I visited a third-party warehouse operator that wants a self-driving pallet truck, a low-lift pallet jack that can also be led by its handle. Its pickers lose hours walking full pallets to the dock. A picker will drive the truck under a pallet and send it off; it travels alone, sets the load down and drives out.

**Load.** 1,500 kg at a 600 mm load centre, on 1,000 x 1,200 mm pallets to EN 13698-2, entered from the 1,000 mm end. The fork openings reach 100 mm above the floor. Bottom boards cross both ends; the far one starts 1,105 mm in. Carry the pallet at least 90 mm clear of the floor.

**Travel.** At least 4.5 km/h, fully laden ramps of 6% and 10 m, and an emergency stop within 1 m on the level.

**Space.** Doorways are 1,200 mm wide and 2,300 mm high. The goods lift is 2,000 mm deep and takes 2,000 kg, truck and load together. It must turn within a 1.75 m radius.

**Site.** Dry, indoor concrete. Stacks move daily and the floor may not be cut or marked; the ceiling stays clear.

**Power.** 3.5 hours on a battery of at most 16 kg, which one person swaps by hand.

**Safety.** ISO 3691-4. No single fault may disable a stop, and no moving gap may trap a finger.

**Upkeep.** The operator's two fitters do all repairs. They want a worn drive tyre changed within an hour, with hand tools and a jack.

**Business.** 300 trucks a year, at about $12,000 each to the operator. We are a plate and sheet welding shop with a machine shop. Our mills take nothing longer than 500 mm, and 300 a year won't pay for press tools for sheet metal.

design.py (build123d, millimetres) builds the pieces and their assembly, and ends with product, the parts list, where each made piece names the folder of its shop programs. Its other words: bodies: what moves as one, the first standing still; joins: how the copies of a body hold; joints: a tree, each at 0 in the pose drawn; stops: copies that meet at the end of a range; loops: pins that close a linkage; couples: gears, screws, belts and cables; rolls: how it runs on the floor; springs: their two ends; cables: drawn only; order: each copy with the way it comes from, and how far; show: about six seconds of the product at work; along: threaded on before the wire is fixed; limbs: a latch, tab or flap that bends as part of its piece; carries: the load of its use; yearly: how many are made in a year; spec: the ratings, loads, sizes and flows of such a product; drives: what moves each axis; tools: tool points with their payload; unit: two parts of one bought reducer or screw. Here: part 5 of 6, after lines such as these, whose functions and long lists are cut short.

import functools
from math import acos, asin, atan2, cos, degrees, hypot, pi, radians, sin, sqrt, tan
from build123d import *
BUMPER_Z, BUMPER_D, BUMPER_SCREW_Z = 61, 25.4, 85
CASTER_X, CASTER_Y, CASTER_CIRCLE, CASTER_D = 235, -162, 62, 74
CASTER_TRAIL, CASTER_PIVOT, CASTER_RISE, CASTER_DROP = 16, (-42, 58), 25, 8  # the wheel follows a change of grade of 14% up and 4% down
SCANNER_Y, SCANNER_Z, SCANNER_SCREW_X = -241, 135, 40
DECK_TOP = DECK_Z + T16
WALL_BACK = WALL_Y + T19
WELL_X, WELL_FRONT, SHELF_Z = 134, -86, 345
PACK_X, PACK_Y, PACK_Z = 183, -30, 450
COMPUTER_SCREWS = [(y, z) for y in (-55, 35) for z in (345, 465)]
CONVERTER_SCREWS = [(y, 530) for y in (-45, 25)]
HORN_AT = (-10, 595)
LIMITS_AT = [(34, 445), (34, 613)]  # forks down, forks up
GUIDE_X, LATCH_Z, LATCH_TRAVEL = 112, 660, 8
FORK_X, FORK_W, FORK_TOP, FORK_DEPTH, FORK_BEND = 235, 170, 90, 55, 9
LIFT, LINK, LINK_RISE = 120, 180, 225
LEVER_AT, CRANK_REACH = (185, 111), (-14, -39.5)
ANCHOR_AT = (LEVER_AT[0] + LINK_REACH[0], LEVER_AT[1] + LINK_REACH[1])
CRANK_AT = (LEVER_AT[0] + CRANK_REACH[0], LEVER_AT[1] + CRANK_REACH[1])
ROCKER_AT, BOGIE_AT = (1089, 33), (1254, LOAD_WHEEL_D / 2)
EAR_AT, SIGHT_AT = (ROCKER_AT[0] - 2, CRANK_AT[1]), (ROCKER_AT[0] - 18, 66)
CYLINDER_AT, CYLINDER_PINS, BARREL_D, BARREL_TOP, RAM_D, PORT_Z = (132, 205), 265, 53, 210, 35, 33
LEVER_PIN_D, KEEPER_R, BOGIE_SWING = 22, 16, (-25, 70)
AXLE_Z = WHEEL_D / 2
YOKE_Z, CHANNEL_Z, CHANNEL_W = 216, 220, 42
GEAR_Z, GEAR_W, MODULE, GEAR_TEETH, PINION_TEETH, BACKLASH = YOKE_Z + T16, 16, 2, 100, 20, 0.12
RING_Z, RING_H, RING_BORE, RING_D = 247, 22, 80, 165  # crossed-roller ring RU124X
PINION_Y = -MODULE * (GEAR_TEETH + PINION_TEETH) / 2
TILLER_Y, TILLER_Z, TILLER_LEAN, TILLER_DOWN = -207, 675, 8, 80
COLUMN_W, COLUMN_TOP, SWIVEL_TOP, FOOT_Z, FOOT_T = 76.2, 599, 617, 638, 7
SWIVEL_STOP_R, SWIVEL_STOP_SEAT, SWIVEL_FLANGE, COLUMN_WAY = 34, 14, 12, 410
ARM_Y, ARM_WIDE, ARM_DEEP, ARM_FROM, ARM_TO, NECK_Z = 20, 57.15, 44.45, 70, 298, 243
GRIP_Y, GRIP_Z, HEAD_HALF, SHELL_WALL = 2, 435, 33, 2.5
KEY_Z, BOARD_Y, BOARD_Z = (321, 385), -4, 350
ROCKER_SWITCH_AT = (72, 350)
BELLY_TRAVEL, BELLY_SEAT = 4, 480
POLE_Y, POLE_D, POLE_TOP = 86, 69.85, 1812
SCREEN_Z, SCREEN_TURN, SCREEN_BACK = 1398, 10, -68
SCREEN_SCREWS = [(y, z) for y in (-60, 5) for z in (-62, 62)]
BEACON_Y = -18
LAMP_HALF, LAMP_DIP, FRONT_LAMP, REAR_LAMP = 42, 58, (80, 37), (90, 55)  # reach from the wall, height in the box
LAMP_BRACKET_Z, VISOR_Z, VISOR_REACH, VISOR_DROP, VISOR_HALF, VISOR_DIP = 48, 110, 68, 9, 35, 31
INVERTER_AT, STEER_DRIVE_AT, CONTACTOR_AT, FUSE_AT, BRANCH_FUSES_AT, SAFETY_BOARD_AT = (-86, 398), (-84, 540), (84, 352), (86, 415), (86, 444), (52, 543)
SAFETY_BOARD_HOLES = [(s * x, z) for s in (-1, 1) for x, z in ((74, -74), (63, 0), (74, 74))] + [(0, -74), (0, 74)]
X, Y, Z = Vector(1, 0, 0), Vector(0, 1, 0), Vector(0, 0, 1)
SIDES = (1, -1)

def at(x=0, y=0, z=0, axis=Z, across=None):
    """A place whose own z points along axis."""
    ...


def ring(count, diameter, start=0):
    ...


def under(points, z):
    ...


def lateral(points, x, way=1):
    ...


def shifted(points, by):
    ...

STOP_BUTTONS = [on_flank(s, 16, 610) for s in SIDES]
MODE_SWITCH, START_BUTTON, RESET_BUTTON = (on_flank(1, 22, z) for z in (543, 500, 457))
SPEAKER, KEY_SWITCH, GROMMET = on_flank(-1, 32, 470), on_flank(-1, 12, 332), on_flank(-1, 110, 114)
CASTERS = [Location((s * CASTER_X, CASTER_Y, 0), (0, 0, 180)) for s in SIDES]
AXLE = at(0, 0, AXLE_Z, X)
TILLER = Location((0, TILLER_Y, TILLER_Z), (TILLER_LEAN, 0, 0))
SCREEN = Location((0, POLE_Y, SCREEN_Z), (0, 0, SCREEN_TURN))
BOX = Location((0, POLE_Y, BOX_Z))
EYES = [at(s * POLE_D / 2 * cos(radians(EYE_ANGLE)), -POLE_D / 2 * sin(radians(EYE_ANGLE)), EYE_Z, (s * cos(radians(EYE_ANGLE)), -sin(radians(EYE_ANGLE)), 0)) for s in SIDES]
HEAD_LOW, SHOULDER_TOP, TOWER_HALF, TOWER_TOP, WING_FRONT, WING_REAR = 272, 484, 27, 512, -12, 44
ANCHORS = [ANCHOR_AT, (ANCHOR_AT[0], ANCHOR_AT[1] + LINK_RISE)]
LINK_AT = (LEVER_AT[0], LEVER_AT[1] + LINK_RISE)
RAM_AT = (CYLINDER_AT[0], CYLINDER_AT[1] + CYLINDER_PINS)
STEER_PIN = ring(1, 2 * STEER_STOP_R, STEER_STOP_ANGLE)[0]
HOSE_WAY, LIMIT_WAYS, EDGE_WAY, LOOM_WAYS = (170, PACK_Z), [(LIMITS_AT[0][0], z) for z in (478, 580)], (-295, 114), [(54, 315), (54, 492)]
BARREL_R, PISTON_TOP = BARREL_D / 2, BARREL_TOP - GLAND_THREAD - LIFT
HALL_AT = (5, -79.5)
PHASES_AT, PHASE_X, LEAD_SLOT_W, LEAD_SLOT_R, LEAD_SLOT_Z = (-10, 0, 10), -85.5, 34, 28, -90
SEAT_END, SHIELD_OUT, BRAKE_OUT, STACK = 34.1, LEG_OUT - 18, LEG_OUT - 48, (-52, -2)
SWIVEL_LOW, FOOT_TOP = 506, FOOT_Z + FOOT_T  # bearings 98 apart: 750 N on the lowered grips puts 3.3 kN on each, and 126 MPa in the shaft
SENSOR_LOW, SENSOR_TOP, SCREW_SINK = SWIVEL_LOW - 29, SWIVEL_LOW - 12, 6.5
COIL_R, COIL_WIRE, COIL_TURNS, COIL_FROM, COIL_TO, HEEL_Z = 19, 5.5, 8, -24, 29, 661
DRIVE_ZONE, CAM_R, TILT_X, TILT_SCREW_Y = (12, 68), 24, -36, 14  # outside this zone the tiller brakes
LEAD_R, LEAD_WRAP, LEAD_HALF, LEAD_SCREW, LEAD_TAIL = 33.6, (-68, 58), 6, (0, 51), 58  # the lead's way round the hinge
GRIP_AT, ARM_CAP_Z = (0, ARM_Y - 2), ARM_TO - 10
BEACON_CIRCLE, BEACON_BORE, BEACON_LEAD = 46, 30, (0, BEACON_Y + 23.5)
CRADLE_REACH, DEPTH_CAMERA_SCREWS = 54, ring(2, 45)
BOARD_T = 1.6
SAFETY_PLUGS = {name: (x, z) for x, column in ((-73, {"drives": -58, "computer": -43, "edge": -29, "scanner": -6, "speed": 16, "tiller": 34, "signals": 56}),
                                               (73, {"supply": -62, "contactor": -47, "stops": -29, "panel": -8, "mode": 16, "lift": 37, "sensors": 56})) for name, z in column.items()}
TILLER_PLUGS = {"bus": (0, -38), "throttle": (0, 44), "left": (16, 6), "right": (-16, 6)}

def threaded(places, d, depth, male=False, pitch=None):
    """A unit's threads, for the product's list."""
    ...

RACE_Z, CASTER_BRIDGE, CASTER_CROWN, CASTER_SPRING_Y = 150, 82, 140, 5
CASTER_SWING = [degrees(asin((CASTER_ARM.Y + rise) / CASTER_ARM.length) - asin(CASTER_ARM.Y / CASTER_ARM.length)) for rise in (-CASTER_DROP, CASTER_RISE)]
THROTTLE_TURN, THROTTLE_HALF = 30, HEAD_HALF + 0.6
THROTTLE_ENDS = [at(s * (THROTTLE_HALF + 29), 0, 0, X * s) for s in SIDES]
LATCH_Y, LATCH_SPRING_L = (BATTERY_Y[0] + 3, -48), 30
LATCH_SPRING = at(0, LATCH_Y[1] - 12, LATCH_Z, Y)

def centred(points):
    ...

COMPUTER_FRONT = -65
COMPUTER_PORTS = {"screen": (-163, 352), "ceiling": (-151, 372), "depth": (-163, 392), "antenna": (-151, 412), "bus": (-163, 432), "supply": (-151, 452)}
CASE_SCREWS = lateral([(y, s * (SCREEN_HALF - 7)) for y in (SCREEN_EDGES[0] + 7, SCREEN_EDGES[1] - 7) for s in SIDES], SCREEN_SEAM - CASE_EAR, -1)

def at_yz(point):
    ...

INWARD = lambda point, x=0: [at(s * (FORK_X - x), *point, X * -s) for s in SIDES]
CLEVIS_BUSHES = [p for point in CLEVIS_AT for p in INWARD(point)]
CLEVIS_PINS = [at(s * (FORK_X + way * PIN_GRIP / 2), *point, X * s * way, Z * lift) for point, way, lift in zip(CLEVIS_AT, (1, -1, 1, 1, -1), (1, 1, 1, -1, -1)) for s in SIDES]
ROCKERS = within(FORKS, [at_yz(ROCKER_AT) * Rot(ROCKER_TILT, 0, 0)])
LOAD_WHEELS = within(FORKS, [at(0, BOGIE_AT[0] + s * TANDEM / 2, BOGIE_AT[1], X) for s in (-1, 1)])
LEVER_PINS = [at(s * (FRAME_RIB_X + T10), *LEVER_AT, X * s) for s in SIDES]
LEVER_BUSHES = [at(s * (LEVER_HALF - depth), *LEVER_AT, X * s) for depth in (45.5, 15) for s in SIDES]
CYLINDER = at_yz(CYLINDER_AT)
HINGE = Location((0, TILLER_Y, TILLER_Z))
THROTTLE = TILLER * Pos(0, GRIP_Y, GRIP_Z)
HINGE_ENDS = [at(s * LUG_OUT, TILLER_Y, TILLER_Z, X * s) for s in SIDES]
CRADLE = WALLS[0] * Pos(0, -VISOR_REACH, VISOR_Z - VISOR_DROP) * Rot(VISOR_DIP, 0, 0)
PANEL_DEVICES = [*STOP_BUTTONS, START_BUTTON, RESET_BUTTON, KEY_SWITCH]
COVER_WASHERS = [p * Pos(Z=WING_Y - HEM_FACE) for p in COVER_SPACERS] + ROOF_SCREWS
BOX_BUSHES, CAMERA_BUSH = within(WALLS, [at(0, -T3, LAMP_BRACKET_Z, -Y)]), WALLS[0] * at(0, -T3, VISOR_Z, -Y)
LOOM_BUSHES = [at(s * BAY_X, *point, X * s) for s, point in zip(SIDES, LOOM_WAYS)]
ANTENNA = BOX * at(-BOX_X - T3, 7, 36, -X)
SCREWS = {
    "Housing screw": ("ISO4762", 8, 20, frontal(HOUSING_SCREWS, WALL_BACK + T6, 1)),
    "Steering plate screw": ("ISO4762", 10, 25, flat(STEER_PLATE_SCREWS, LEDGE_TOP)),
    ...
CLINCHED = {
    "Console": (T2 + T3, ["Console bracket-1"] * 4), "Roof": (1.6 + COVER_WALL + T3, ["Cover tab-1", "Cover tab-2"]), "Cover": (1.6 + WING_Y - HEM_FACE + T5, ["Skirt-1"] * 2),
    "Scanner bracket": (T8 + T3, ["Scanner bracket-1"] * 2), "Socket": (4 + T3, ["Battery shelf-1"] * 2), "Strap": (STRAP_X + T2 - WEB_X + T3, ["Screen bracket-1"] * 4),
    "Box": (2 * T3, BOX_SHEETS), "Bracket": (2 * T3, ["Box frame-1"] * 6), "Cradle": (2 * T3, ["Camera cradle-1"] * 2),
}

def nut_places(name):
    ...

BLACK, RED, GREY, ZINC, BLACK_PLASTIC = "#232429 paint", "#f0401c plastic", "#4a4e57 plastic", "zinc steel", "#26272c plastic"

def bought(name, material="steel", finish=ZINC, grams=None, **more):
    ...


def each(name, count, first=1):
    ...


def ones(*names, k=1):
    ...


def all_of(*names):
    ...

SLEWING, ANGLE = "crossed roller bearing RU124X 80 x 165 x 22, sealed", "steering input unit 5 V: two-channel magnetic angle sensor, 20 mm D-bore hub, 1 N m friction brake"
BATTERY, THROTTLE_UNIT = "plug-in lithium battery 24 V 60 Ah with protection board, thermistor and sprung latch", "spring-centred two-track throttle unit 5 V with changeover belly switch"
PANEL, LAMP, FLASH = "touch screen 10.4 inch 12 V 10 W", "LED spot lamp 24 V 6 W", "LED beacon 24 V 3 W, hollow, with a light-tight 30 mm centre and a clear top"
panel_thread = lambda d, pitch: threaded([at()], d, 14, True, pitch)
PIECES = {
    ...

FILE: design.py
    "Limit switch": bought("inductive block switch, NPN, 8 mm, 24 V", "PBT", "#e0a020 plastic", 40),
    "Zero switch nut": bought("lock nut M12 x 1", "brass", "nickel", threads=threaded([at(z=4)], 12, 4, pitch=1)),
    "Battery": bought(BATTERY, "ABS", BLACK_PLASTIC, 13900), "Battery latch": bought(BATTERY, "PA6", "#8b919c plastic", 95), "Latch spring": bought(BATTERY, "spring steel", "steel", 5),
    "Battery socket": bought("blind-mate battery socket 2 poles 150 A with signal pins, floating 2.5 mm", "PA6", "dark grey plastic", 160),
    "Traction inverter": bought("AC traction inverter 24 V 120 A with precharge, hard-wired enable, brake output and CAN", "aluminium", BLACK_PLASTIC, 900),
    "Steering drive": bought("brushless servo drive 24 V 30 A with hard-wired enable and CAN", "aluminium", BLACK_PLASTIC, 300),
    "Contactor": bought("main contactor 24 V 150 A with mirror contact", "PA6", BLACK_PLASTIC, 420), "Main fuse": bought("strip fuse 100 A in holder", "PA6", BLACK_PLASTIC, 90),
    "Branch fuses": bought("two-way fuse holder with 10 A and 30 A fuses", "PA6", BLACK_PLASTIC, 70),
    "Computer": bought("fanless navigation computer 12 V 25 W with Bluetooth and CAN", "aluminium", "aluminium", 1100, threads=threaded(under(centred(COMPUTER_SCREWS)[1], 0), 4, 10)),
    "Converter": bought("DC/DC converter 24 V to 12 V 60 W", "aluminium", "aluminium", 220, threads=threaded(under(centred(CONVERTER_SCREWS)[1], 0), 4, 10)),
    "Horn": bought("electronic horn 24 V 5 W", "ABS", BLACK_PLASTIC, 90, threads=threaded(under([(0, 0)], 0), 6, 10)),
    "Speaker": bought("voice speaker 12 V 5 W with grille", "ABS", "#9aa3ae plastic", 150),
    "Stop button": bought("emergency stop button 22 mm, 2 NC, 24 V", "PA6", "#e8301c plastic", 60, threads=panel_thread(22, 1.5)), "Stop collar": bought("guard collar for a 22 mm emergency stop", "PA6", "#f2d318 plastic", 15),
    "Start button": bought("push button 22 mm yellow 24 V", "PA6", "#e8cf5a plastic", 35, threads=panel_thread(22, 1.5)),
    "Reset button": bought("push button 22 mm blue 24 V, 2 NO", "PA6", "#2a8fd0 plastic", 35, threads=panel_thread(22, 1.5)),
    "Key switch": bought("key switch 22 mm 24 V", "PA6", BLACK_PLASTIC, 50, threads=panel_thread(22, 1.5)),
    "Mode switch": bought("latching metal push switch 16 mm 24 V, two changeover contacts, break before make", "stainless steel", "stainless steel", 20, threads=panel_thread(16, 1)),
    "Contact edge": bought("safety contact edge 25 mm, two positive-break NC circuits, 24 V", "rubber EPDM", "#2c2f36 rubber", 800),
    "Scanner": bought("2D laser scanner 24 V 3 W with two stop contacts, warning output and fields switched by two antivalent input pairs", "PC", BLACK_PLASTIC, 150, threads=threaded(under([(0, -12), (0, 12)], 0), 4, 10)),
    "Angle sensor": bought(ANGLE, "PBT", BLACK_PLASTIC, 110), "Angle sensor hub": bought(ANGLE, "acetal (POM)", BLACK_PLASTIC, 15),
    "Tiller spring": bought("torsion spring, wire 5.5, 8 coils of 38, 15 N m at full travel", "spring steel", "blackened steel", 210),
    "Tiller buffer": bought("polyurethane buffer spring ISO 10069-1 16 x 6.5 x 16, 90 Shore A", "rubber", "black rubber", 3),
    "Tilt switch": bought("flat inductive switch 29 x 8 x 5, NPN NO, 2 mm, 24 V", "PBT", BLACK_PLASTIC, 10),
    "Throttle unit": bought(THROTTLE_UNIT, "PA6", BLACK_PLASTIC, 60), "Throttle shaft": bought(THROTTLE_UNIT, grams=45, threads=threaded(THROTTLE_ENDS, 3, 9)),
    "Screen": bought(PANEL, "ABS", "#3d4048 plastic", 1150, threads=threaded(lateral(SCREEN_SCREWS, SCREEN_BACK) + CASE_SCREWS, 4, 10)), "Screen glass": bought(PANEL, "glass", "#5a524c plastic", 150),
    "Lamp": bought(LAMP, "aluminium", BLACK, 260, threads=threaded([at(s * LAMP_HALF, 0, 0, X * s) for s in SIDES], 5, 10)), "Lamp lens": bought(LAMP, "PC", "clear", 12),
    "Beacon": bought(FLASH, "PC", "#d81e1e plastic", 90, threads=threaded(under(ring(2, BEACON_CIRCLE), 0), 4, 10)), "Beacon cap": bought(FLASH, "PC", GREY, 25), "Beacon window": bought(FLASH, "glass", "clear", 6),
    "Depth camera": bought("stereo depth camera USB-C 5 V 3 W", "aluminium", "#55585f paint", 75, threads=threaded(under(DEPTH_CAMERA_SCREWS, 0), 3, 7)),
    "Ceiling camera": bought("industrial camera with wide lens 12 V 3 W", "aluminium", BLACK, 160, threads=threaded(under(ring(2, 30), 0), 4, 10)),
    "Antenna": bought("Bluetooth stud antenna M8", "ABS", "#b8bcc4 plastic", 15, threads=panel_thread(8, 1.25)),
}

HANDS = (("left", 1), ("right", 2))  # the left flank is at +x
pins = lambda *k: [f"{name}-{n}" for n in k for name in ("Clevis pin", "Pin clip")]
BODIES = {
    "chassis": ["Caster deck-1"],
    "steering": ones("Yoke leg", "Yoke plate", "Motor housing", "Stator", "End shield", "Brake", "Encoder", "Motor cap", "Reducer case", "Steering gear", "Slewing outer", "Steering stop", "Wheel spacer", "Phase grommet")
    + each("Cap grommet", 2) + each("Reducer dowel", 3) + each("Rotor bearing outer", 2) + each("Wheel bearing inner", 2) + all_of("Leg screw", "Shield screw", "Reducer screw", "Brake screw", "Encoder screw", "Motor cap screw", "Gear screw", "Outer ring screw"),
    "drive wheel": ones("Wheel hub", "Wheel rim", "Drive tyre", "Hub cover", "Wheel seal", "Reducer output") + each("Wheel bearing outer", 2) + each("Reducer dowel", 3, 4) + all_of("Rim screw", "Output screw"),
    "rotor": ones("Rotor shaft", "Rotor", "Input key", "Brake key", "Brake hub", "Encoder hub", "Reducer input") + each("Rotor bearing inner", 2),
    "pinion": ones("Pinion", "Gearmotor shaft", "Pinion washer", "Pinion screw"),
    "lever": ones("Lever tube") + each("Lever plate", 4) + each("Lever bush", 4) + each("Lever shim", 2) + each("Link shim", 4) + each("Link shim", 4, 13) + pins(1, 2, 3, 4),
    "forks": ones("Back plate", "Pallet stop") + [c for name in ("Fork", "Fork nose", "Heel block", "Outer rib", "Ram rib", "Link lug", "Lever pin") for c in each(name, 2)] + each("Fork liner", 4) + each("Rocker bush", 4)
    + each("Pivot boss", 2, 5) + each("Link bush", 2, 9) + ["Cylinder pin-2"] + each("Keeper screw", 4) + each("Keeper screw", 2, 7),
    "barrel": ones("Barrel", "Gland", "Wiper", "Oil fitting") + ["Pivot bush-1"],
    "ram": ["Ram-1", "Piston-1", "Piston seal-1", "Pivot bush-2"],
    "tiller swivel": ones("Swivel shaft", "Swivel bearing inner", "Top bearing inner", "Swivel nut", "Swivel stop", "Tiller foot", "Hinge pin", "Tiller spring", "Angle sensor hub", "Tilt switch", "Lead guide")
    + each("Hinge cap", 2) + each("Tiller buffer", 2) + all_of("Foot screw", "Hinge screw", "Tilt switch screw", "Lead guide screw"),
    "tiller": ones("Knuckle", "Hinge sleeve", "Hinge bush", "Tiller arm", "Arm plate", "Arm cap", "Lead grip", "Tilt plate", "Front grip", "Rear grip", "Front shell", "Rear shell", "Key strip", "Belly spring", "Throttle unit", "Tiller board")
    + each("Lift switch", 2) + all_of("Tilt screw", "Arm screw", "Grip screw", "Shell screw", "Tiller board screw"),
    "throttle": ["Throttle shaft-1", *each("Throttle", 2), *each("Throttle screw", 2)],
    "belly pad": ones("Belly pad", "Belly plunger"),
    "latch": ones("Battery latch"),
}
for hand, k in HANDS:
    BODIES |= {
        f"{hand} link": each("Upper link", 2, 2 * k - 1) + each("Link shim", 2, 2 * k + 3) + each("Link shim", 2, 2 * k + 7) + pins(k + 6, k + 8),
        f"{hand} rod": ones("Push rod", "Rod stud", "Rod nut", k=k) + each("Rod eye", 2, 2 * k - 1) + [f"Link bush-{k + 2}", f"Link bush-{k + 4}"],
        f"{hand} rocker": ones("Rocker", "Rocker pin", "Bogie pin", k=k) + each("Rocker roll pin", 2, 2 * k - 1) + each("Bogie stop", 2, 2 * k - 1) + each("Rocker shim", 2, 2 * k - 1) + pins(k + 4),
        f"{hand} bogie": [c for name in ("Bogie plate", "Bogie bush", "Wheel axle") for c in each(name, 2, 2 * k - 1)] + [c for name in ("Axle roll pin", "Wheel washer", "Load bearing inner") for c in each(name, 4, 4 * k - 3)],
        **{f"load wheel {n}": ones("Load hub", "Load tyre", k=n) + each("Load bearing outer", 2, 2 * n - 1) for n in (2 * k - 1, 2 * k)},
        f"{hand} caster": ones("Caster fork", "Caster spring", k=k),
        f"{hand} caster arm": ones("Caster arm", k=k),
        f"{hand} caster wheel": ones("Caster wheel", k=k),
    }


def joined(how, to, *copies):
    return [[copy, to, how] for copy in copies]


# All welds are MAG fillets. Screws in steel and aluminium take medium threadlocker, and so do the piston and the swivel's nut.
# Bushes, pins, seals, grommets and clinch nuts are drawn at their fitted sizes; as sold they have the interference.
JOINS = [
    *joined("weld", "Caster deck-1", "Base band-1", "Skirt-1", *each("Cheek", 2)),
    *joined("weld", "Rear wall-1", *ones("Base band", "Drive deck", "Left well side", "Right well side", "Pole plate", "Deck ledge"), *each("Cheek", 2), *each("Cylinder lug", 2), *each("Battery guide", 2)),
    *joined("weld", "Drive deck-1", *ones("Left well side", "Right well side", "Column", "Deck ledge"), *each("Cheek", 2), *each("Cylinder lug", 2)),
    *joined("weld", "Pole plate-1", "Left well side-1", "Right well side-1"), *joined("weld", "Latch strike-1", "Left well side-1", "Right well side-1"), *joined("weld", "Deck ledge-1", "Left well side-1", "Right well side-1"),
    *joined("press", "Steering plate-1", "Ring seat-1", *each("Plate dowel", 2), *each("Steering stop", 2, 2)),
    ["Housing rib-1", "Left housing-1", "weld"], ["Housing rib-2", "Right housing-1", "weld"],
    *joined("weld", "Column-1", "Column plate-1", "Console bracket-1"),
    *joined("weld", "Left well side-1", "Cover tab-1"), *joined("weld", "Right well side-1", "Cover tab-2"),
    *joined("weld", "Bumper ring-1", *each("Bumper tab", 6)), ["Contact edge-1", "Bumper ring-1", "glue"],
    *joined("weld", "Back plate-1", *[c for name in ("Fork", "Outer rib", "Ram rib", "Link lug") for c in each(name, 2)]),
    *joined("weld", "Pallet stop-1", "Back plate-1", *each("Fork", 2)),
    *joined("weld", "Lever tube-1", *each("Lever plate", 4)), *joined("press", "Lever tube-1", *each("Lever bush", 4)),
    ["Pivot bush-1", "Barrel-1", "press"], ["Pivot bush-2", "Ram-1", "press"], ["Wiper-1", "Gland-1", "press"],
    ["Yoke leg-1", "Yoke plate-1", "weld"], ["Stator-1", "Motor housing-1", "press"], ["Drive tyre-1", "Wheel rim-1", "overmould"],
    *joined("press", "Motor housing-1", *each("Reducer dowel", 3)), *joined("press", "Hub cover-1", *each("Reducer dowel", 3, 4)),
    *joined("press", "Reducer case-1", *each("Reducer dowel", 3)), *joined("press", "Reducer output-1", *each("Reducer dowel", 3, 4)),
    *joined("press", "Rotor shaft-1", "Rotor-1", *each("Rotor bearing inner", 2)),
    ["Encoder hub-1", "Rotor shaft-1", "press"],  # it slides on and is held by the encoder's own clamping ring
    *joined("press", "Wheel hub-1", "Wheel seal-1", *each("Wheel bearing outer", 2)),
    *joined("press", "Motor cap-1", *each("Cap grommet", 2)), ["Phase grommet-1", "End shield-1", "glue"],  # bedded in silicone
    ["Steering stop-1", "Steering gear-1", "press"],
    *joined("press", "Controller plate-1", *each("Standoff", len(SAFETY_BOARD_HOLES))), ["Grommet-1", "Base band-1", "press"],
    ["Battery-1", "Battery shelf-1", "rests"],
    ["Loom bush-1", "Left well side-1", "press"], ["Loom bush-2", "Right well side-1", "press"], ["Deck bush-1", "Caster deck-1", "press"], ["Deck bush-2", "Drive deck-1", "press"],
    *joined("press", "Rear wall-1", *each("Wall bush", 3)), ["Plate bush-1", "Pole plate-1", "press"],
    ["Column bush-1", "Column-1", "press"], ["Hose bush-1", "Rear wall-1", "press"], ["Pole bush-1", "Pole-1", "press"], *joined("press", "Box frame-1", *each("Box bush", 2), "Camera bush-1"),
    ["Swivel stop-1", "Swivel shaft-1", "press"], *joined("press", "Swivel housing-1", *each("Swivel stop", 2, 2), *ones("Swivel bearing outer", "Top bearing outer")),
    *joined("weld", "Tiller arm-1", "Knuckle-1", "Arm plate-1", "Arm cap-1"), ["Lead grip-1", "Arm cap-1", "press"], *joined("press", "Knuckle-1", "Hinge sleeve-1", "Hinge bush-1"), ["Key strip-1", "Front shell-1", "glue"], ["Belly pad-1", "Belly plunger-1", "glue"],  # epoxy
    *joined("press", "Tiller foot-1", *each("Tiller buffer", 2)),
    *joined("snap", "Rear shell-1", *each("Lift switch", 2)),
    *[[f"Lamp lens-{k}", f"Lamp-{k}", "glue"] for k in (1, 2)],  # sealed in by the lamp's maker
    *joined("weld", "Pole-1", "Pole flange-1", *each("Pole gusset", 3)), *joined("weld", "Pole flange-1", *each("Pole gusset", 3)), ["Screen strap-1", "Pole-1", "clamp"],
    *[[f"{name} nut-{k}", sheet, "press"] for name, (_, sheets) in CLINCHED.items() for k, sheet in enumerate(sheets, 1)],
]
for hand, k in HANDS:
    JOINS += [
        *joined("weld", f"Cheek-{k}", f"Pivot boss-{k}", f"Pivot boss-{k + 2}"), [f"Pivot boss-{k + 4}", f"Link lug-{k}", "weld"],
        *[[f"Link bush-{k + bush}", f"Pivot boss-{k + boss}", "press"] for bush, boss in ((0, 0), (6, 2), (8, 4))],
        *joined("weld", f"Fork-{k}", *ones("Fork nose", "Heel block", k=k), *each("Fork liner", 2, 2 * k - 1)),
        *joined("weld", f"Heel block-{k}", f"Outer rib-{k}", f"Fork liner-{3 * k - 2}"),
        [f"Rod stud-{k}", f"Rod eye-{2 * k - 1}", "weld"], [f"Push rod-{k}", f"Rod eye-{2 * k}", "weld"],
        [f"Link bush-{k + 2}", f"Rod eye-{2 * k - 1}", "press"], [f"Link bush-{k + 4}", f"Rod eye-{2 * k}", "press"],
        *joined("press", f"Rocker-{k}", *each("Rocker roll pin", 2, 2 * k - 1), *each("Bogie stop", 2, 2 * k - 1)),
    ]
for n in range(1, 5):
    JOINS += [[f"Rocker bush-{n}", f"Fork liner-{n}", "press"], [f"Bogie bush-{n}", f"Bogie plate-{n}", "press"], [f"Load tyre-{n}", f"Load hub-{n}", "overmould"],
              *joined("press", f"Load hub-{n}", *each("Load bearing outer", 2, 2 * n - 1)), *joined("press", f"Wheel axle-{n}", *each("Axle roll pin", 2, 2 * n - 1))]


def way(place, axis=Z):
    return tuple(round(v, 4) for v in (place * Pos(*axis)).position - place.position)


def hinge(name, on, moves, point, axis=X, **more):
    return {"name": name, "type": "hinge", "on": on, "moves": moves, "at": tuple(point), "axis": tuple(axis), **more}


def slide(name, on, moves, point, axis, travel, **more):
    return {**hinge(name, on, moves, point, axis, range=[0, travel], **more), "type": "slide"}

JOINTS = [
    hinge("steer", "chassis", "steering", (0, 0, RING_Z + RING_H / 2), Z, range=[-90, 90]),
    hinge("traction", "steering", "drive wheel", AXLE.position),
    hinge("rotor", "steering", "rotor", AXLE.position),
    hinge("pinion", "chassis", "pinion", (0, PINION_Y, DECK_TOP), Z),
    hinge("cylinder", "chassis", "barrel", CYLINDER.position),
    slide("lift", "barrel", "ram", (CYLINDER * Pos(Z=BARREL_TOP)).position, Z, LIFT),
    hinge("lever", "chassis", "lever", (0, *ANCHOR_AT)),
    hinge("frame", "lever", "forks", (0, *LEVER_AT)),
    hinge("swivel", "chassis", "tiller swivel", (0, TILLER_Y, COLUMN_TOP), Z, range=[-90, 90], holds_by=["Angle sensor hub-1", "Angle sensor-1"]),
    hinge("tiller", "tiller swivel", "tiller", TILLER.position, range=[0, TILLER_DOWN], holds_by="hand"),  # let go, its spring stands it up
    hinge("throttle", "tiller", "throttle", THROTTLE.position, range=[-THROTTLE_TURN, THROTTLE_TURN], holds_by="hand"),  # let go, the unit centres it
    slide("belly", "tiller", "belly pad", (TILLER * Pos(0, GRIP_Y, 478)).position, way(TILLER, -Z), BELLY_TRAVEL),
    slide("latch", "chassis", "latch", LATCH_SPRING.position, Y, LATCH_TRAVEL),
]
LOOPS = [{"between": ["ram", "forks"], "at": (0, *RAM_AT), "axis": X}]
STOPS = [
    {"joint": "steer", "at": 90, "between": ["Steering stop-1", "Steering stop-2"]}, {"joint": "steer", "at": -90, "between": ["Steering stop-1", "Steering stop-3"]},
    {"joint": "lift", "at": 0, "between": ["Piston-1", "Barrel-1"]}, {"joint": "lift", "at": LIFT, "between": ["Piston-1", "Gland-1"]},
    {"joint": "swivel", "at": 90, "between": ["Swivel stop-1", "Swivel stop-2"]}, {"joint": "swivel", "at": -90, "between": ["Swivel stop-1", "Swivel stop-3"]},
    {"joint": "tiller", "at": 0, "between": ["Knuckle-1", "Tiller buffer-1"]}, {"joint": "tiller", "at": TILLER_DOWN, "between": ["Knuckle-1", "Tiller foot-1"]},
    *[{"joint": "throttle", "at": s * THROTTLE_TURN, "between": ["Throttle shaft-1", "Throttle unit-1"]} for s in SIDES],
    {"joint": "belly", "at": 0, "between": ["Belly plunger-1", "Front shell-1"]}, {"joint": "belly", "at": BELLY_TRAVEL, "between": ["Belly plunger-1", "Throttle unit-1"]},  # the switch gives 1.5 more, then the pad seats on the shells
    *[{"joint": "latch", "at": end, "between": ["Battery latch-1", "Battery-1"]} for end in (0, LATCH_TRAVEL)],
]
SPRINGS = [
    {"copy": "Tiller spring-1", "from": ["tiller swivel", (COIL_TO, TILLER_Y + COIL_R, FOOT_Z + 1)], "to": ["tiller", (COIL_FROM - 15, TILLER_Y + COIL_R, TILLER_Z - 1)]},
    {"copy": "Belly spring-1", "from": ["tiller", (THROTTLE * Pos(Z=17)).position], "to": ["belly pad", (TILLER * Pos(0, GRIP_Y, BELLY_SEAT)).position]},
    {"copy": "Latch spring-1", "from": ["latch", LATCH_SPRING.position], "to": ["chassis", (LATCH_SPRING * Pos(Z=LATCH_SPRING_L)).position]},
]
for (hand, k), s in zip(HANDS, SIDES):
    x, caster = s * FORK_X, CASTERS[k - 1]
    JOINTS += [
        hinge(f"{hand} link", "chassis", f"{hand} link", (x, *ANCHORS[1])),
        hinge(f"{hand} rod", "lever", f"{hand} rod", (x, *CRANK_AT)),
        hinge(f"{hand} rocker", "forks", f"{hand} rocker", (x, *ROCKER_AT)),
        hinge(f"{hand} bogie", f"{hand} rocker", f"{hand} bogie", (x, *BOGIE_AT), range=list(BOGIE_SWING), after={"lift": LIFT}, holds_by="load"),  # the floor sets it
        *[hinge(f"load wheel {n}", f"{hand} bogie", f"load wheel {n}", LOAD_WHEELS[n - 1].position) for n in (2 * k - 1, 2 * k)],
        hinge(f"{hand} caster", "chassis", f"{hand} caster", (caster * Pos(Z=RACE_Z)).position, Z),
        hinge(f"{hand} caster arm", f"{hand} caster", f"{hand} caster arm", (caster * at_yz(CASTER_PIVOT)).position, way(caster, X), range=CASTER_SWING, holds_by="load"),  # the floor sets it, and it droops where the floor falls away
        hinge(f"{hand} caster wheel", f"{hand} caster arm", f"{hand} caster wheel", (caster * Pos(0, CASTER_TRAIL, CASTER_D / 2)).position),
    ]
    LOOPS += [{"between": [f"{hand} link", "forks"], "at": (x, *LINK_AT), "axis": X}, {"between": [f"{hand} rod", f"{hand} rocker"], "at": (x, *EAR_AT), "axis": X}]
    STOPS += [{"joint": f"{hand} caster arm", "at": end, "between": ones("Caster arm", "Caster fork", k=k)} for end in CASTER_SWING]
    STOPS += [{"joint": f"{hand} bogie", "at": end, "between": [f"Bogie plate-{2 * k}", f"Bogie stop-{2 * k}"]} for end in BOGIE_SWING]
    SPRINGS += [{"copy": f"Caster spring-{k}", "from": [f"{hand} caster", (caster * Pos(0, CASTER_SPRING_Y, CASTER_CROWN)).position], "to": [f"{hand} caster arm", (caster * Pos(0, CASTER_SPRING_Y, CASTER_BRIDGE)).position]}]

# ---------------------------------------------------------------- order of assembly
def put(copies, towards=None, travel=0, *then):
    """A step: the copies come from this side; then are further moves on their way out."""
    step = {"put": [copies] if isinstance(copies, str) else copies}
    if then:
        return {**step, "path": [tuple(move) for move in (Vector(towards) * travel, *then)]}
    return {**step, "from": tuple(towards), "travel": travel} if towards is not None else step


def along(name, places, travel, first=1, axis=Z):
    """Steps for copies that each come in along the axis of their place."""
    steps = {}
    for k, place in enumerate(places, first):
        steps.setdefault(way(place, axis), []).append(f"{name}-{k}")
    return [put(copies, towards, travel) for towards, copies in steps.items()]


def screwed(name, first=1, count=None):
    length, places = SCREWS[name][2:]
    return along(name, places[first - 1:][:count], length + 5, first)


def group(name, steps, *way_in):
    return [{"group": name, "steps": steps}, put(f"@{name}", *way_in)]


def clinched(sheet):
    """Steps that lay a sheet down and press its nuts in."""
    steps = {}
    for name, (_, sheets) in CLINCHED.items():
        for k, (place, seat) in enumerate(zip(nut_places(name), sheets), 1):
            if seat == sheet:
                steps.setdefault(way(place), []).append(f"{name} nut-{k}")
    return [put(sheet), *[put(copies, towards, 6) for towards, copies in steps.items()]]


def with_nuts(sheet, *way_in):
    return group(f"{sheet} with nuts".lower(), clinched(sheet), *way_in)


def poured(tyre):
    return {"put": [tyre], "in_place": "poured"}


def bearing(name, k):
    return ones(f"{name} inner", f"{name} outer", k=k)


def pinned(k):
    return [put(f"Clevis pin-{k}", way(CLEVIS_PINS[k - 1]), 55), put(f"Pin clip-{k}", way(CLEVIS_PINS[k - 1], -X), 30)]


def shimmed(point, k, towards):
    """The two shims beside a boss or eye, slid in before its pin."""
    return put(each("Link shim", 2, 4 * (*ANCHORS, LINK_AT, CRANK_AT).index(point) + 2 * k - 1), towards, 45)


def chassis_weldment():
    return [
        put("Caster deck-1"), put("Base band-1", -Y, 450), put(each("Cheek", 2), Z, 60), *along("Pivot boss", INWARD(ANCHORS[0]) + INWARD(ANCHORS[1]), 25),
        put("Drive deck-1", -Y, 400), put("Rear wall-1", Y, 100), put(each("Cylinder lug", 2), Y, 100), put("Deck ledge-1", -Y, 350), put(ones("Left well side", "Right well side"), Z, 420),
        put(each("Battery guide", 2), Z, 340), put("Latch strike-1", Z, 60), put("Pole plate-1", Z, 30),
        put("Column-1", Z, 420), put("Column plate-1", Z, 100), *with_nuts("Console bracket-1", Z, 145), *with_nuts("Cover tab-1", Z, 70), *with_nuts("Cover tab-2", Z, 70),
        *with_nuts("Skirt-1", -Y, 300),
        *along("Link bush", CLEVIS_BUSHES[:2], 120, axis=-Z), *along("Link bush", CLEVIS_BUSHES[6:8], 120, 7, -Z), put("Column bush-1", X, 20), put("Hose bush-1", Y, 30),
        *along("Loom bush", LOOM_BUSHES, 15), put(each("Deck bush", 2), Z, 25), put(each("Wall bush", 3), -Y, 25), put("Plate bush-1", Z, 20),
    ]


def housings():
    """Each is fitted out on the bench, and goes on once the lift is pinned."""
    device = lambda name, k, place, travel, axis=Z: along(name, [place], travel, k, axis)
    stop = lambda k: device("Stop collar", k, STOP_BUTTONS[k - 1], 20) + device("Stop button", k, STOP_BUTTONS[k - 1], 55)
    nuts_of = lambda *numbers: [step for k in numbers for step in device("Panel nut", k, PANEL_DEVICES[k - 1], 40, -Z)]
    left = [put("Left housing-1"), put("Housing rib-1", Y, 60), *stop(1), *device("Start button", 1, START_BUTTON, 45), *device("Reset button", 1, RESET_BUTTON, 45), *device("Mode switch", 1, MODE_SWITCH, 35),
            *nuts_of(1, 3, 4), *device("Switch nut", 1, MODE_SWITCH, 30, -Z)]
    right = [put("Right housing-1"), put("Housing rib-2", Y, 60), *stop(2), *device("Key switch", 1, KEY_SWITCH, 45), *nuts_of(2, 5), *device("Speaker", 1, SPEAKER, 35), *screwed("Speaker screw"), *screwed("Top screw")]
    return [*group("left housing", left, X, 220), *group("right housing", right, -X, 220), *screwed("Housing screw")]


def drive_unit():
    rotor = [put("Rotor shaft-1"), put("Rotor-1", -X, 130), put(bearing("Rotor bearing", 1), X, 40), put(bearing("Rotor bearing", 2), -X, 60), put(ones("Input key", "Brake key"), Z, 30)]
    hub = [put("Wheel hub-1"), put(bearing("Wheel bearing", 1), -X, 35), put("Wheel spacer-1", X, 70), put(bearing("Wheel bearing", 2), X, 35), put("Wheel seal-1", -X, 20)]
    plate = [put("Steering plate-1"), put("Ring seat-1", -Z, 25), put(each("Steering stop", 2, 2), -Z, 30), put(each("Plate dowel", 2), Z, 25)]
    motor = [put(ones("Gearmotor", "Gearmotor shaft")), put("Pinion-1", -Z, 20), put("Pinion washer-1", -Z, 10), *screwed("Pinion screw")]
    return [
        put("Yoke plate-1"), put("Yoke leg-1", -Z, 20), put("Motor housing-1", X, 160), *screwed("Leg screw"), put("Stator-1", -X, 90), *group("rotor", rotor, -X, 130),
        *group("end shield", [put("End shield-1"), put("Phase grommet-1", X, 20)], -X, 70), *screwed("Shield screw"),
        put(ones("Brake", "Brake hub"), -X, 50), *screwed("Brake screw"), put(ones("Encoder", "Encoder hub"), -X, 25), *screwed("Encoder screw"),
        put("Motor cap-1", -X, 55), *screwed("Motor cap screw"), put(each("Cap grommet", 2), Z, 10), *group("hub", hub, X, 130), put(ones("Reducer case", "Reducer input", "Reducer output"), X, 60), *screwed("Reducer screw"),
        put(each("Reducer dowel", 3), X, 50), put("Hub cover-1", X, 50), *screwed("Output screw"), put(each("Reducer dowel", 3, 4), X, 25),  # each flange is screwed tight, then pinned
        *group("wheel", [put("Wheel rim-1"), poured("Drive tyre-1")], X, 140), *screwed("Rim screw"),
        put("Steering gear-1", Z, 20), *screwed("Gear screw"), put("Steering stop-1", Z, 25), put(ones("Slewing inner", "Slewing outer"), Z, 20), *screwed("Outer ring screw"),
        *group("steering plate", plate, Z, 30), *screwed("Inner ring screw"), *group("steering motor", motor, Z, 70), *screwed("Gearmotor screw"), put("Zero switch-1", Z, 30), put("Zero switch nut-1", Z, 35),
    ]


def running_gear(k):
    """One fork's rod, rocker and tandem wheels."""
    a, b = 2 * k - 1, 2 * k
    bogie = [put(f"Bogie plate-{b}"), put(f"Bogie bush-{b}", X, 15), put(ones("Wheel axle", k=a) + ones("Wheel axle", k=b), X, 15), put([f"Wheel washer-{2 * n}" for n in (a, b)], X, 90)]
    for n in (a, b):
        bogie += group(f"load wheel {n}", [put(f"Load hub-{n}"), poured(f"Load tyre-{n}"), put(bearing("Load bearing", 2 * n - 1), X, 20), put(bearing("Load bearing", 2 * n), -X, 20)], X, 90)
    bogie += [put([f"Wheel washer-{2 * n - 1}" for n in (a, b)], X, 20), put(f"Bogie plate-{a}", X, 15), put(f"Bogie bush-{a}", X, 15), put(each("Axle roll pin", 4, 4 * k - 3), Z, 65)]
    rocker = [put(f"Rocker-{k}"), *group(f"bogie {k}", bogie, -Z, 80), put(f"Bogie pin-{k}", X, 140), put(f"Rocker roll pin-{b}", way(ROCKERS[0], -Z), 40),
              put(f"Bogie stop-{a}", X, 35), put(f"Bogie stop-{b}", -X, 35)]
    return [
        put(f"Push rod-{k}"), put(f"Rod eye-{b}", Y, 10), *group(f"rod end {k}", [put(f"Rod eye-{a}"), put(f"Rod stud-{k}", Y, 10), put(f"Rod nut-{k}", Y, 45)], -Y, 35),
        put([f"Link bush-{k + 2}", f"Link bush-{k + 4}"], X, 25), *group(f"rocker {k}", rocker, -Z, 80), *pinned(k + 4),
    ]


def fork_frame():
    linkage = [put("Lever tube-1"), put("Lever plate-2", X, 60), put("Lever plate-1", X, 30), put("Lever plate-3", -X, 60), put("Lever plate-4", -X, 30),
               *along("Lever bush", LEVER_BUSHES[:2], 65), *along("Lever bush", LEVER_BUSHES[2:], 35, 3)]
    for k in (1, 2):
        linkage += [*group(f"running gear {k}", running_gear(k), -Z, 60), shimmed(CRANK_AT, k, -Z), *pinned(k + 2)]
    return [
        put("Back plate-1"), put(each("Fork", 2), -Z, 70), put(each("Fork nose", 2), Y, 60), put(each("Fork liner", 4), -Z, 80), put(each("Heel block", 2), -Z, 80),
        put([c for name in ("Outer rib", "Ram rib", "Link lug") for c in each(name, 2)], -Y, 120), put("Pallet stop-1", Z, 420),
        *along("Pivot boss", INWARD(LINK_AT), 25, 5), *along("Link bush", CLEVIS_BUSHES[8:], 60, 9, -Z),
        *[put(f"Rocker bush-{n}", -X * (-1) ** n, 25) for n in range(1, 5)], *group("linkage", linkage, -Y, 90, -Z * 200), put(each("Lever shim", 2), -Y, 60), put(each("Rocker shim", 4), -Z, 45),
        *along("Lever pin", LEVER_PINS, 95), *screwed("Keeper screw", 1, 4), put("Rocker pin-1", X, 175), put("Rocker pin-2", -X, 175), put(["Rocker roll pin-1", "Rocker roll pin-3"], way(ROCKERS[0], -Z), 50),
        put(each("Upper link", 4), -Y, 60), *[step for k in (1, 2) for step in (shimmed(LINK_AT, k, Z), *pinned(k + 8))],
    ]


def lift_cylinder():
    ram = [put("Ram-1"), put("Piston-1", -Z, 20), put("Piston seal-1", -Z, 20)]
    return [put("Barrel-1"), put("Pivot bush-1", X, 45), *group("ram", ram, Z, 175), *group("gland", [put("Gland-1"), put("Wiper-1", Z, 10)], Z, 105), put("Pivot bush-2", X, 45)]


def controller():
    return [put("Controller plate-1"), put(each("Standoff", len(SAFETY_BOARD_HOLES)), Y, 15), put(ones("Traction inverter", "Steering drive", "Contactor", "Main fuse", "Branch fuses"), -Y, 20), *screwed("Unit screw"),
            put("Safety board-1", -Y, 70), *screwed("Board screw")]


def swivel_head():
    return [put("Swivel housing-1"), put(each("Swivel stop", 2, 2), Z, 22), put(bearing("Top bearing", 1), Z, 20), put(bearing("Swivel bearing", 1), -Z, 20),
            *group("swivel shaft", [put("Swivel shaft-1"), put("Swivel stop-1", Z, 25)], Z, 160), put("Swivel nut-1", -Z, 35), put(ones("Angle sensor", "Angle sensor hub"), -Z, 35), *screwed("Sensor screw")]


def tiller():
    up, back = Vector(way(TILLER)), Vector(way(TILLER, Y))
    head = [put("Front shell-1"), put("Key strip-1", -back, 30), put("Tiller board-1", back, 30), put(ones("Throttle unit", "Throttle shaft"), back, 35), *screwed("Tiller board screw"),
            put("Throttle-1", X, 30), put("Throttle-2", -X, 30), *screwed("Throttle screw"), *group("belly plunger", [put("Belly plunger-1"), put("Belly spring-1", -up, 20)], back, 45)]
    return [
        put("Knuckle-1"), put("Tiller arm-1", up, 20), put("Arm plate-1", up, 55), put("Arm cap-1", up, 20), put("Lead grip-1", up, 25),
        put("Lead guide-1", -Z, 50) | {"turn": {"at": tuple(HINGE.position), "axis": tuple(X), "angle": -100}}, put("Hinge sleeve-1", X, 90), put("Tiller spring-1", X, 90), put("Hinge bush-1", X, 15), put("Tilt plate-1", -back, 30), *screwed("Tilt screw"),
        put("Rear grip-1", back, 60), *screwed("Arm screw", 1, 2), put("Front grip-1", -back, 40), *screwed("Grip screw", 1, 6), *group("tiller head", head, -back, 60),
        put("Rear shell-1", back, 60), *screwed("Shell screw"), *screwed("Grip screw", 7), *screwed("Arm screw", 3), put(each("Lift switch", 2), back, 45), put("Belly pad-1", up, 60),
    ]


def pole_and_head():
    screen = [*clinched("Screen bracket-1"), put(ones("Screen", "Screen glass"), way(SCREEN, -X), 20), *screwed("Screen screw"), *screwed("Case screw")]
    cradle = [*clinched("Camera cradle-1"), put("Depth camera-1", way(CRADLE, -Y), 20), *screwed("Depth camera screw")]
    return [
        put("Pole flange-1"), put("Pole-1", Z, 20), *along("Pole gusset", [Rot(0, 0, turn) for turn in (0, 90, 180)], 50, axis=X),
        put("Collar ring-1", Z, 320), *screwed("Collar screw"), put("Knight-1", Z, 290), put("Head adapter-1", Z, 70), *along("Knight spacer", EYES, 25), *screwed("Knight screw"), *with_nuts("Box frame-1", Z, 10), *screwed("Adapter screw"),
        put(ones("Front lamp bracket", "Visor bracket"), -Y, 30), put("Rear lamp bracket-1", Y, 30), *screwed("Bracket screw"), *along("Box bush", BOX_BUSHES, 15), put("Camera bush-1", -Y, 15),
        put(ones("Lamp", "Lamp lens"), -Y, 80), put(ones("Lamp", "Lamp lens", k=2), Y, 80), *screwed("Lamp screw"), *group("depth camera", cradle, -Y, 50), *screwed("Cradle screw"),
        *group("ceiling camera", [*clinched("Camera shelf-1"), put("Ceiling camera-1", Z, 30), *screwed("Ceiling camera screw")], Z, 90),
        *group("box lid", [*clinched("Box lid-1"), put(ones("Beacon", "Beacon cap", "Beacon window"), Z, 10), *screwed("Beacon screw")], Z, 60),
        put("Left box side-1", X, 40), *group("antenna side", [put("Right box side-1"), put("Antenna-1", -X, 20), put("Antenna nut-1", X, 20)], -X, 40), *screwed("Box screw"),
        put("Pole bush-1", way(SCREEN, -X), 15), *group("screen", screen, way(SCREEN, -X), 60), put("Screen strap-1", way(SCREEN, X), 130), *screwed("Strap screw"), *screwed("Lock screw"),
    ]


ORDER = [
    *chassis_weldment(),
    *group("scanner", [*clinched("Scanner bracket-1"), put("Scanner-1", -Y, 40), *screwed("Scanner screw")], Y, 60, -Z * 120), *screwed("Scanner bracket screw"),
    *[put(ones("Caster stem", "Caster fork", "Caster arm", "Caster spring", "Caster wheel", k=k), -Z, 170) for k in (1, 2)], *screwed("Caster screw"),
    *group("controller", controller(), X, 350), *screwed("Plate screw"),
    *group("drive unit", drive_unit(), -Z, 420), put(all_of("Steering plate screw"), Z, 420),
    put(each("Limit switch", 2), Y, 100), *screwed("Limit switch screw"),
    *group("cylinder", lift_cylinder(), Y, 80), put("Cylinder pin-1", X, 80, Y * 80), *screwed("Keeper screw", 5, 2), put("Oil fitting-1", X, 30),
    *group("fork frame", fork_frame(), Y, 220), *[step for k in (1, 2) for step in (shimmed(ANCHORS[1], k, Z), *pinned(k + 6), shimmed(ANCHORS[0], k, -Z), *pinned(k))],
    put("Cylinder pin-2", X, 195, Z * 90, Y * 150), put(each("Keeper screw", 2, 7), X, 160, Z * 90, Y * 150), put("Ram guard-1", Y, 150), *screwed("Guard screw"),
    put("Power pack-1", -Y, 250), *screwed("Pack screw"), put(ones("Computer", "Converter", "Horn"), -Y, 300), *screwed("Computer screw"), *screwed("Horn screw"), *housings(), *along("Grommet", [GROMMET], 10),
    *group("battery shelf", [*clinched("Battery shelf-1"), put("Battery socket-1", Z, 30), *screwed("Socket screw")], Z, 410), *screwed("Shelf screw"),
    *group("swivel", swivel_head(), Z, 210), *screwed("Swivel screw"), put("Console-1", Z, 60), *screwed("Console screw"), put("Tiller foot-1", Z, 50), *screwed("Foot screw"), put(each("Tiller buffer", 2), Z, 20), put("Tilt switch-1", Z, 70), *screwed("Tilt switch screw"),
    *group("tiller", tiller(), Z, 80), put("Hinge pin-1", X, 115), *along("Hinge cap", HINGE_ENDS, 20), *screwed("Hinge screw"), *screwed("Lead guide screw"),
    *group("pole", pole_and_head(), Z, 70), put(each("Pole bolt", 2), Z, 80, -X * 150), put(each("Pole bolt", 2, 3), Z, 80, X * 150),
    *group("bumper", [put("Bumper ring-1"), put(each("Bumper tab", 6), -Z, 60), put("Contact edge-1", -Y, 420)], -Z, 110), *screwed("Bumper screw"),
    put(each("Cover spacer", 2), -Y, 20), put("Cover-1", -Y, 300), *along("Cover washer", COVER_WASHERS, 15), *screwed("Cover screw"), *screwed("Roof screw"),
    put(ones("Battery", "Battery latch", "Latch spring"), Z, 400),  # the bolt rides over the strike on its bevel
]


# ---------------------------------------------------------------- cables and hose
def cable(d, finish, *corners):
    """A run through corners (x, y, z), rounded to three diameters; a body's name sets what the next corners ride on."""
    body, points = "chassis", []
    for corner in corners:
        if isinstance(corner, str):
            body = corner
        else:
            points.append((body, Vector(corner)))
    legs = [b[1] - a[1] for a, b in zip(points, points[1:])]
    through = [(*points[0], legs[0])]
    for k, ((body, corner), before, after) in enumerate(zip(points[1:], legs, legs[1:])):
        room = min(before.length * (0.9 if k == 0 else 0.49), after.length * (0.9 if k == len(legs) - 2 else 0.49))
        setback = min(room, max(d, 3.3 * d * tan(radians(before.get_angle(after) / 2))))
        through += [(body, corner - before.normalized() * setback, before), (body, corner + after.normalized() * setback, after)]
    through.append((*points[-1], legs[-1]))
    return {"d": d, "finish": f"{finish} rubber", "through": [[body, tuple(point), tuple(heading.normalized())] for body, point, heading in through]}


def spot(place, x=0, y=0, z=0):
    return (place * Pos(x, y, z)).position


def plug(name, out, offset=0):
    """The start of a lead at a socket of the safety board, and a point before it."""
    x, z = shifted([SAFETY_PLUGS[name]], SAFETY_BOARD_AT)[0]
    return (x, WELL_FRONT - 10 - BOARD_T, z + offset), (x, -out, z + offset)


def tiller_plug(name, out=ARM_Y):
    x, z = TILLER_PLUGS[name]
    return spot(TILLER, x, out, BOARD_Z + z), spot(TILLER, x, BOARD_Y + BOARD_T, BOARD_Z + z)


def behind(device, depth=38, out=22):
    return spot(device, z=-depth - out), spot(device, z=-depth)


def down_the_steering(y):
    """Down the steering bore, along the yoke's channel and over its edge, inside the lift cylinder's reach."""
    return (6, y, 312), "steering", (6, y, CHANNEL_Z + 5), (PHASE_X, y, CHANNEL_Z + 5)


def up_the_pole(x, y):
    return (x, 64 + y, 630), (x, 66 + y, 690), (x, POLE_Y + y, 800)


def phase(k):
    x, y = -86 - 16 * k, PHASES_AT[k]
    return cable(6.5, "orange", (x, -139, 353), (x, -175, 353), (-48 - 12 * k, -175, 303), (-48 - 12 * k, y, 312), *down_the_steering(y), (PHASE_X, y, AXLE_Z + 38), (STACK[0] - 12, y, AXLE_Z + 38))


def port(name, out=124):
    """The start of a lead at the computer, and a point beyond its plug."""
    x, z = COMPUTER_PORTS[name]
    return (x, COMPUTER_FRONT, z), (x, -out, z)


def to_the_pole(name, lane, y, z, x, dy):
    """From the computer back over its top, through the well's side and up the pole."""
    return *port(name), (COMPUTER_PORTS[name][0], -124, z), (lane, -60, z), (lane, y, z), (x, y, z), *up_the_pole(x, dy)


def round_the_hinge():
    """Out of the swivel's shaft, through the guide on the foot, and up the knuckle's channel."""
    first, last = LEAD_WRAP
    step = (last - first) / 7
    on = lambda angle, ahead: Vector(*ring(1, 2 * LEAD_R, angle)[0]) + Vector(ahead, 0).rotate(Axis.Z, angle + 90)
    rise = on(first, (-2 - on(first, 0).X) / -sin(radians(first)))
    corners = [rise, *[on(first + k * step, LEAD_R * tan(radians(step / 2))) for k in range(7)]]
    return (0, TILLER_Y - 2, 600), "tiller swivel", *[spot(HINGE, 0, p.X, p.Y) for p in corners], "tiller", spot(HINGE, 0, on(last, 11).X, on(last, 11).Y), spot(TILLER, 0, 13, 80)


def slack_coil():
    """Two loose turns in the arm hold 80 of slack; lowering the tiller takes 47 of it. The grip in the arm's cap keeps the rest off the plug."""
    return *[spot(TILLER, x, ARM_Y + y, 105 + 15 * k) for k, (x, y) in enumerate(ring(4, 36.8, -45) * 2)], spot(TILLER, GRIP_AT[0], ARM_Y - 13, 225), spot(TILLER, *GRIP_AT, 260)


def limit_lead(k):
    (x, z), (_, hole), y = LIMITS_AT[k], LIMIT_WAYS[k], 64 - 6 * k
    return cable(3, "grey", *plug("sensors", 116 + 4 * k, 3 * k), (140, -116 - 4 * k, 575), (140, -134 - 5 * k, 440), (136, -128 - 5 * k, 322), (82, -116 - 5 * k, 303), (66 - 4 * k, -60, 303), (66 - 4 * k, 20, 303), (x, y, 303), (x, y, hole), (x, WALL_BACK + 7, hole),
                 (x, WALL_BACK + 7, z + 9 - 18 * k))


CABLES = [
    cable(9, "red", (51, -41.8, 330), (51, -56, 330), (54, -80, 306), (62, -110, 304), (125, -170, 320), (108, -170, 415), (108, -117, 415)),
    cable(9, "red", (64, -117, 415), (64, -185, 415), (71, -185, 352), (71, -145, 352)),
    cable(9, "red", (97, -145, 352), (97, -205, 352), (55, -256, 335), (-54, -256, 335), (-54, -200, 353), (-54, -139, 353)),
    cable(9, "black", (39, -41.8, 330), (39, -56, 330), (44, -80, 306), (48, -110, 304), (50, -254, 310), (-64, -254, 322), (-68, -195, 353), (-70, -139, 353)),
    *[phase(k) for k in range(3)],
    cable(4, "black", (-92, -139, 438), (-92, -160, 438), (-136, -150, 380), (-82, -130, 304), (-82, -75, 314), (-60, -17, 322), *down_the_steering(-17), (PHASE_X, -17, 190), (-110, 0, 174), (-110, 0, AXLE_Z + 48)),
    cable(4, "green", (-92, -139, 444), (-92, -166, 444), (-142, -155, 380), (-82, -135, 311), (-82, 17, 311), *down_the_steering(17), (PHASE_X, 17, 186), (-105, 14, 174), (-129, 0, 174), (-129, 0, AXLE_Z + 19)),
    cable(3, "white", *plug("speed", 118), (-40, -118, 545), (-36, -118, 450), (-39, -118, 322), (-41, -100, 305), (-41, HALL_AT[0], 305), *down_the_steering(HALL_AT[0]), (PHASE_X, HALL_AT[0], 205), (HALL_AT[1], HALL_AT[0], 185),
          (HALL_AT[1], HALL_AT[0], AXLE_Z + 42), (STACK[0] - 12, HALL_AT[0], AXLE_Z + 42)),
    cable(7, "red", (97, -145, 352), (97, -195, 352), (108, -188, 450), (108, -117, 450)),
    cable(7, "red", (64, -117, 450), (64, -160, 450), (10, -160, 460), (-110, -160, 465), (-110, -160, 515), (-110, -125, 515)),
    cable(7, "black", (-70, -139, 353), (-70, -185, 353), (-94, -185, 515), (-94, -125, 515)),
    cable(7, "orange", (-66, -125, 515), (-66, -162, 515), (0, PINION_Y - 10, 515), (0, PINION_Y - 10, DECK_TOP + 172)),
    cable(9, "red", (97, -145, 352), (97, -190, 352), (152, -172, 318), (155, 40, 335), (152, 40, 555), (160, PACK_Y + 32.7, 555)),
    cable(9, "black", (45, 1.8, 330), (45, 44, 326), (100, 44, 318), (125, 54, 315), (195, 54, 315), (195, 50, 555), (190, PACK_Y + 39.4, 555)),
    cable(12, "black", (HOSE_WAY[0], PACK_Y + 52, PACK_Z), (HOSE_WAY[0], 140, PACK_Z), "barrel", (HOSE_WAY[0], CYLINDER_AT[0], CYLINDER_AT[1] + PORT_Z), (BARREL_R + 24, CYLINDER_AT[0], CYLINDER_AT[1] + PORT_Z)),
    cable(7, "red", (64, -117, 415), (64, -150, 415), (108, -150, 438), (108, -117, 438)),
    cable(4, "red", (64, -117, 438), (64, -138, 438), *plug("supply", 138, -2)[::-1]),
    cable(4, "black", (-70, -139, 353), (-70, -162, 353), (-50, -161, 462), (30, -150, 462), *plug("supply", 150, 2)[::-1]),
    cable(4, "black", *plug("contactor", 132), (84, -134, 470), (84, -134, 400), (84, -120, 395), (84, -120, 377)),
    cable(5, "grey", *plug("drives", 140, -3), (-50, -150, 474), (-80, -170, 466), (-80, -170, 434), (-80, -139, 434)),
    cable(5, "grey", *plug("drives", 146, 3), (-50, -146, 500), (-66, -146, 560), (-66, -125, 560)),
    cable(5, "grey", *plug("computer", 132), (-45, -134, 536), (-142, -136, 536), (-148, -136, 480), *port("bus", 136)[::-1]),
    cable(5, "black", *plug("lift", 128), (156, -120, 550), (160, -110, 480), (160, -90, PACK_Z), (160, PACK_Y - 38, PACK_Z)),
    cable(4, "yellow", *plug("stops", 134, -3), (150, -126, 540), (152, -104, 590), (152, -60, 612), (152, 22, 612), *behind(STOP_BUTTONS[0])),
    cable(4, "yellow", *plug("stops", 142, 3), (100, -134, 590), (-130, -134, 590), (-160, -100, 585), (-178, -60, 562), (-178, 22, 562), *behind(STOP_BUTTONS[1], out=12)),
    cable(5, "grey", *plug("mode", 122), (154, -105, 585), (160, -60, 605), (160, 45, 605), *behind(MODE_SWITCH, 28)),
    cable(4, "grey", *plug("panel", 124, -3), (158, -100, 570), (168, -60, 610), (172, 50, 610), (215, 50, 530), *behind(START_BUTTON, out=14)),
    cable(3, "grey", *behind(START_BUTTON, out=10)[::-1], *behind(RESET_BUTTON, out=10)),
    cable(4, "grey", *plug("panel", 140, 3), (90, -140, 584), (-140, -142, 584), (-148, -144, 330), (-160, -80, 320), (-200, -10, 320), (-200, -10, 448), (-270, -10, 448), (-270, -10, 345), *behind(KEY_SWITCH, out=14)),
    cable(5, "red", *plug("signals", 122, -4), (-100, -122, 607), (-146, -108, 607), (-155, -85, 540), (-155, -55, 540)),
    cable(4, "red", (-151, -55, 520), (-151, -114, 520), *port("supply", 114)[::-1]),
    cable(3, "black", *plug("signals", 116), (-100, -116, 614), (-146, -100, 614), (-155, -70, HORN_AT[1]), (-155, HORN_AT[0] - 25, HORN_AT[1])),
    cable(3, "black", (-180, 20, 475), (-180, 20, 500), (-205, 25, 500), (-230, 25, 462), *behind(SPEAKER, 30, 12)),
    cable(5, "grey", *plug("scanner", 156), (-60, -175, 510), (-72, -208, 420), (-72, -208, 225), (4, -205, 215), (0, -205, SCANNER_Z), (0, SCANNER_Y, SCANNER_Z)),
    cable(4, "black", *plug("edge", 156), (-60, -175, 495), (-80, -202, 420), (-80, -202, 215), (-6, -202, 205), (-6, -202, 135), (-110, -190, 130), (-190, -80, 130), (EDGE_WAY[0], 0, EDGE_WAY[1]),
          (EDGE_WAY[0], 113, EDGE_WAY[1]), spot(GROMMET), spot(GROMMET, z=30), (-398, 125, 70), (-409, 110, BUMPER_Z), (-408, 86, BUMPER_Z)),
    cable(4, "grey", *plug("sensors", 126, -4), (136, -128, 570), (134, -128, 440), (130, -125, 330), (82, -110, 311), (80, -40, 313), (80, 10, 332), (*STEER_PIN, 338), (*STEER_PIN, GEAR_Z + 82.5)),
    *[limit_lead(k) for k in range(2)],
    cable(4, "grey", *plug("sensors", 132, 6), (100, -160, 540), (80, TILLER_Y, COLUMN_WAY + 4), (18, TILLER_Y, COLUMN_WAY + 4), (18, TILLER_Y, SENSOR_LOW)),
    cable(5, "grey", *plug("tiller", 150, -3), (55, -155, 520), (75, TILLER_Y - 2, 460), (75, TILLER_Y - 2, COLUMN_WAY - 4), (0, TILLER_Y - 2, COLUMN_WAY - 4), *round_the_hinge(), *slack_coil(), *tiller_plug("bus", GRIP_AT[1])),
    cable(2.5, "grey", *plug("tiller", 156, 4), (52, -160, 525), (62, TILLER_Y + 4, 460), (62, TILLER_Y + 4, COLUMN_WAY), (-3.5, TILLER_Y + 4, COLUMN_WAY), (-3.5, TILLER_Y + 2, 455), (-3.5, TILLER_Y + 2, 600),
          "tiller swivel", (-3.5, TILLER_Y + 2, FOOT_Z - 2), (-6, TILLER_Y + 12, FOOT_Z + 5), (-7, TILLER_Y + 19, FOOT_TOP + 3), (TILT_X + 4, TILLER_Y + 22, FOOT_TOP + 2.5)),
    cable(4, "grey", "tiller", spot(TILLER, 0, 12, GRIP_Z - 17), *tiller_plug("throttle", 13)),
    *[cable(2, "grey", "tiller", spot(TILLER, s * ROCKER_SWITCH_AT[0], WING_REAR - 17, ROCKER_SWITCH_AT[1]), spot(TILLER, s * ROCKER_SWITCH_AT[0], 14, ROCKER_SWITCH_AT[1]), *tiller_plug(name, 14)) for s, name in zip(SIDES, ("left", "right"))],
    cable(6, "grey", *to_the_pole("screen", -172, 58, 486, -6, 0), spot(SCREEN, -6), spot(SCREEN, SCREEN_BACK)),
    cable(5, "blue", *to_the_pole("ceiling", -162, 53, 495, 0, 6), spot(BOX, 0, 2, 20), spot(BOX, 8, 34, 60), spot(BOX, 8, 34, 108), spot(BOX, 8, BEACON_Y + 20, 108)),
    cable(4, "blue", *to_the_pole("depth", -172, 60, 496, 6, 0), spot(BOX, 6, -8, 20), spot(BOX, 6, -56, 65), spot(BOX, 0, -56, VISOR_Z), spot(BOX, 0, -110, VISOR_Z), spot(CRADLE, 0, -25), spot(CRADLE, 0, -CRADLE_REACH)),
    cable(2, "black", *to_the_pole("antenna", -156, 64, 490, 6, 6), spot(BOX, 6, 7, 36), spot(ANTENNA, z=-15)),
    cable(6, "black", *plug("signals", 128, 5), (100, -128, 612), (146, -112, 606), (148, -124, 440), (146, -100, 310), (165, 61, 309), (90, 61, 309), (80, 50, 380), (0, 50, 580), *up_the_pole(0, -6), spot(BOX, 0, -12, 20)),
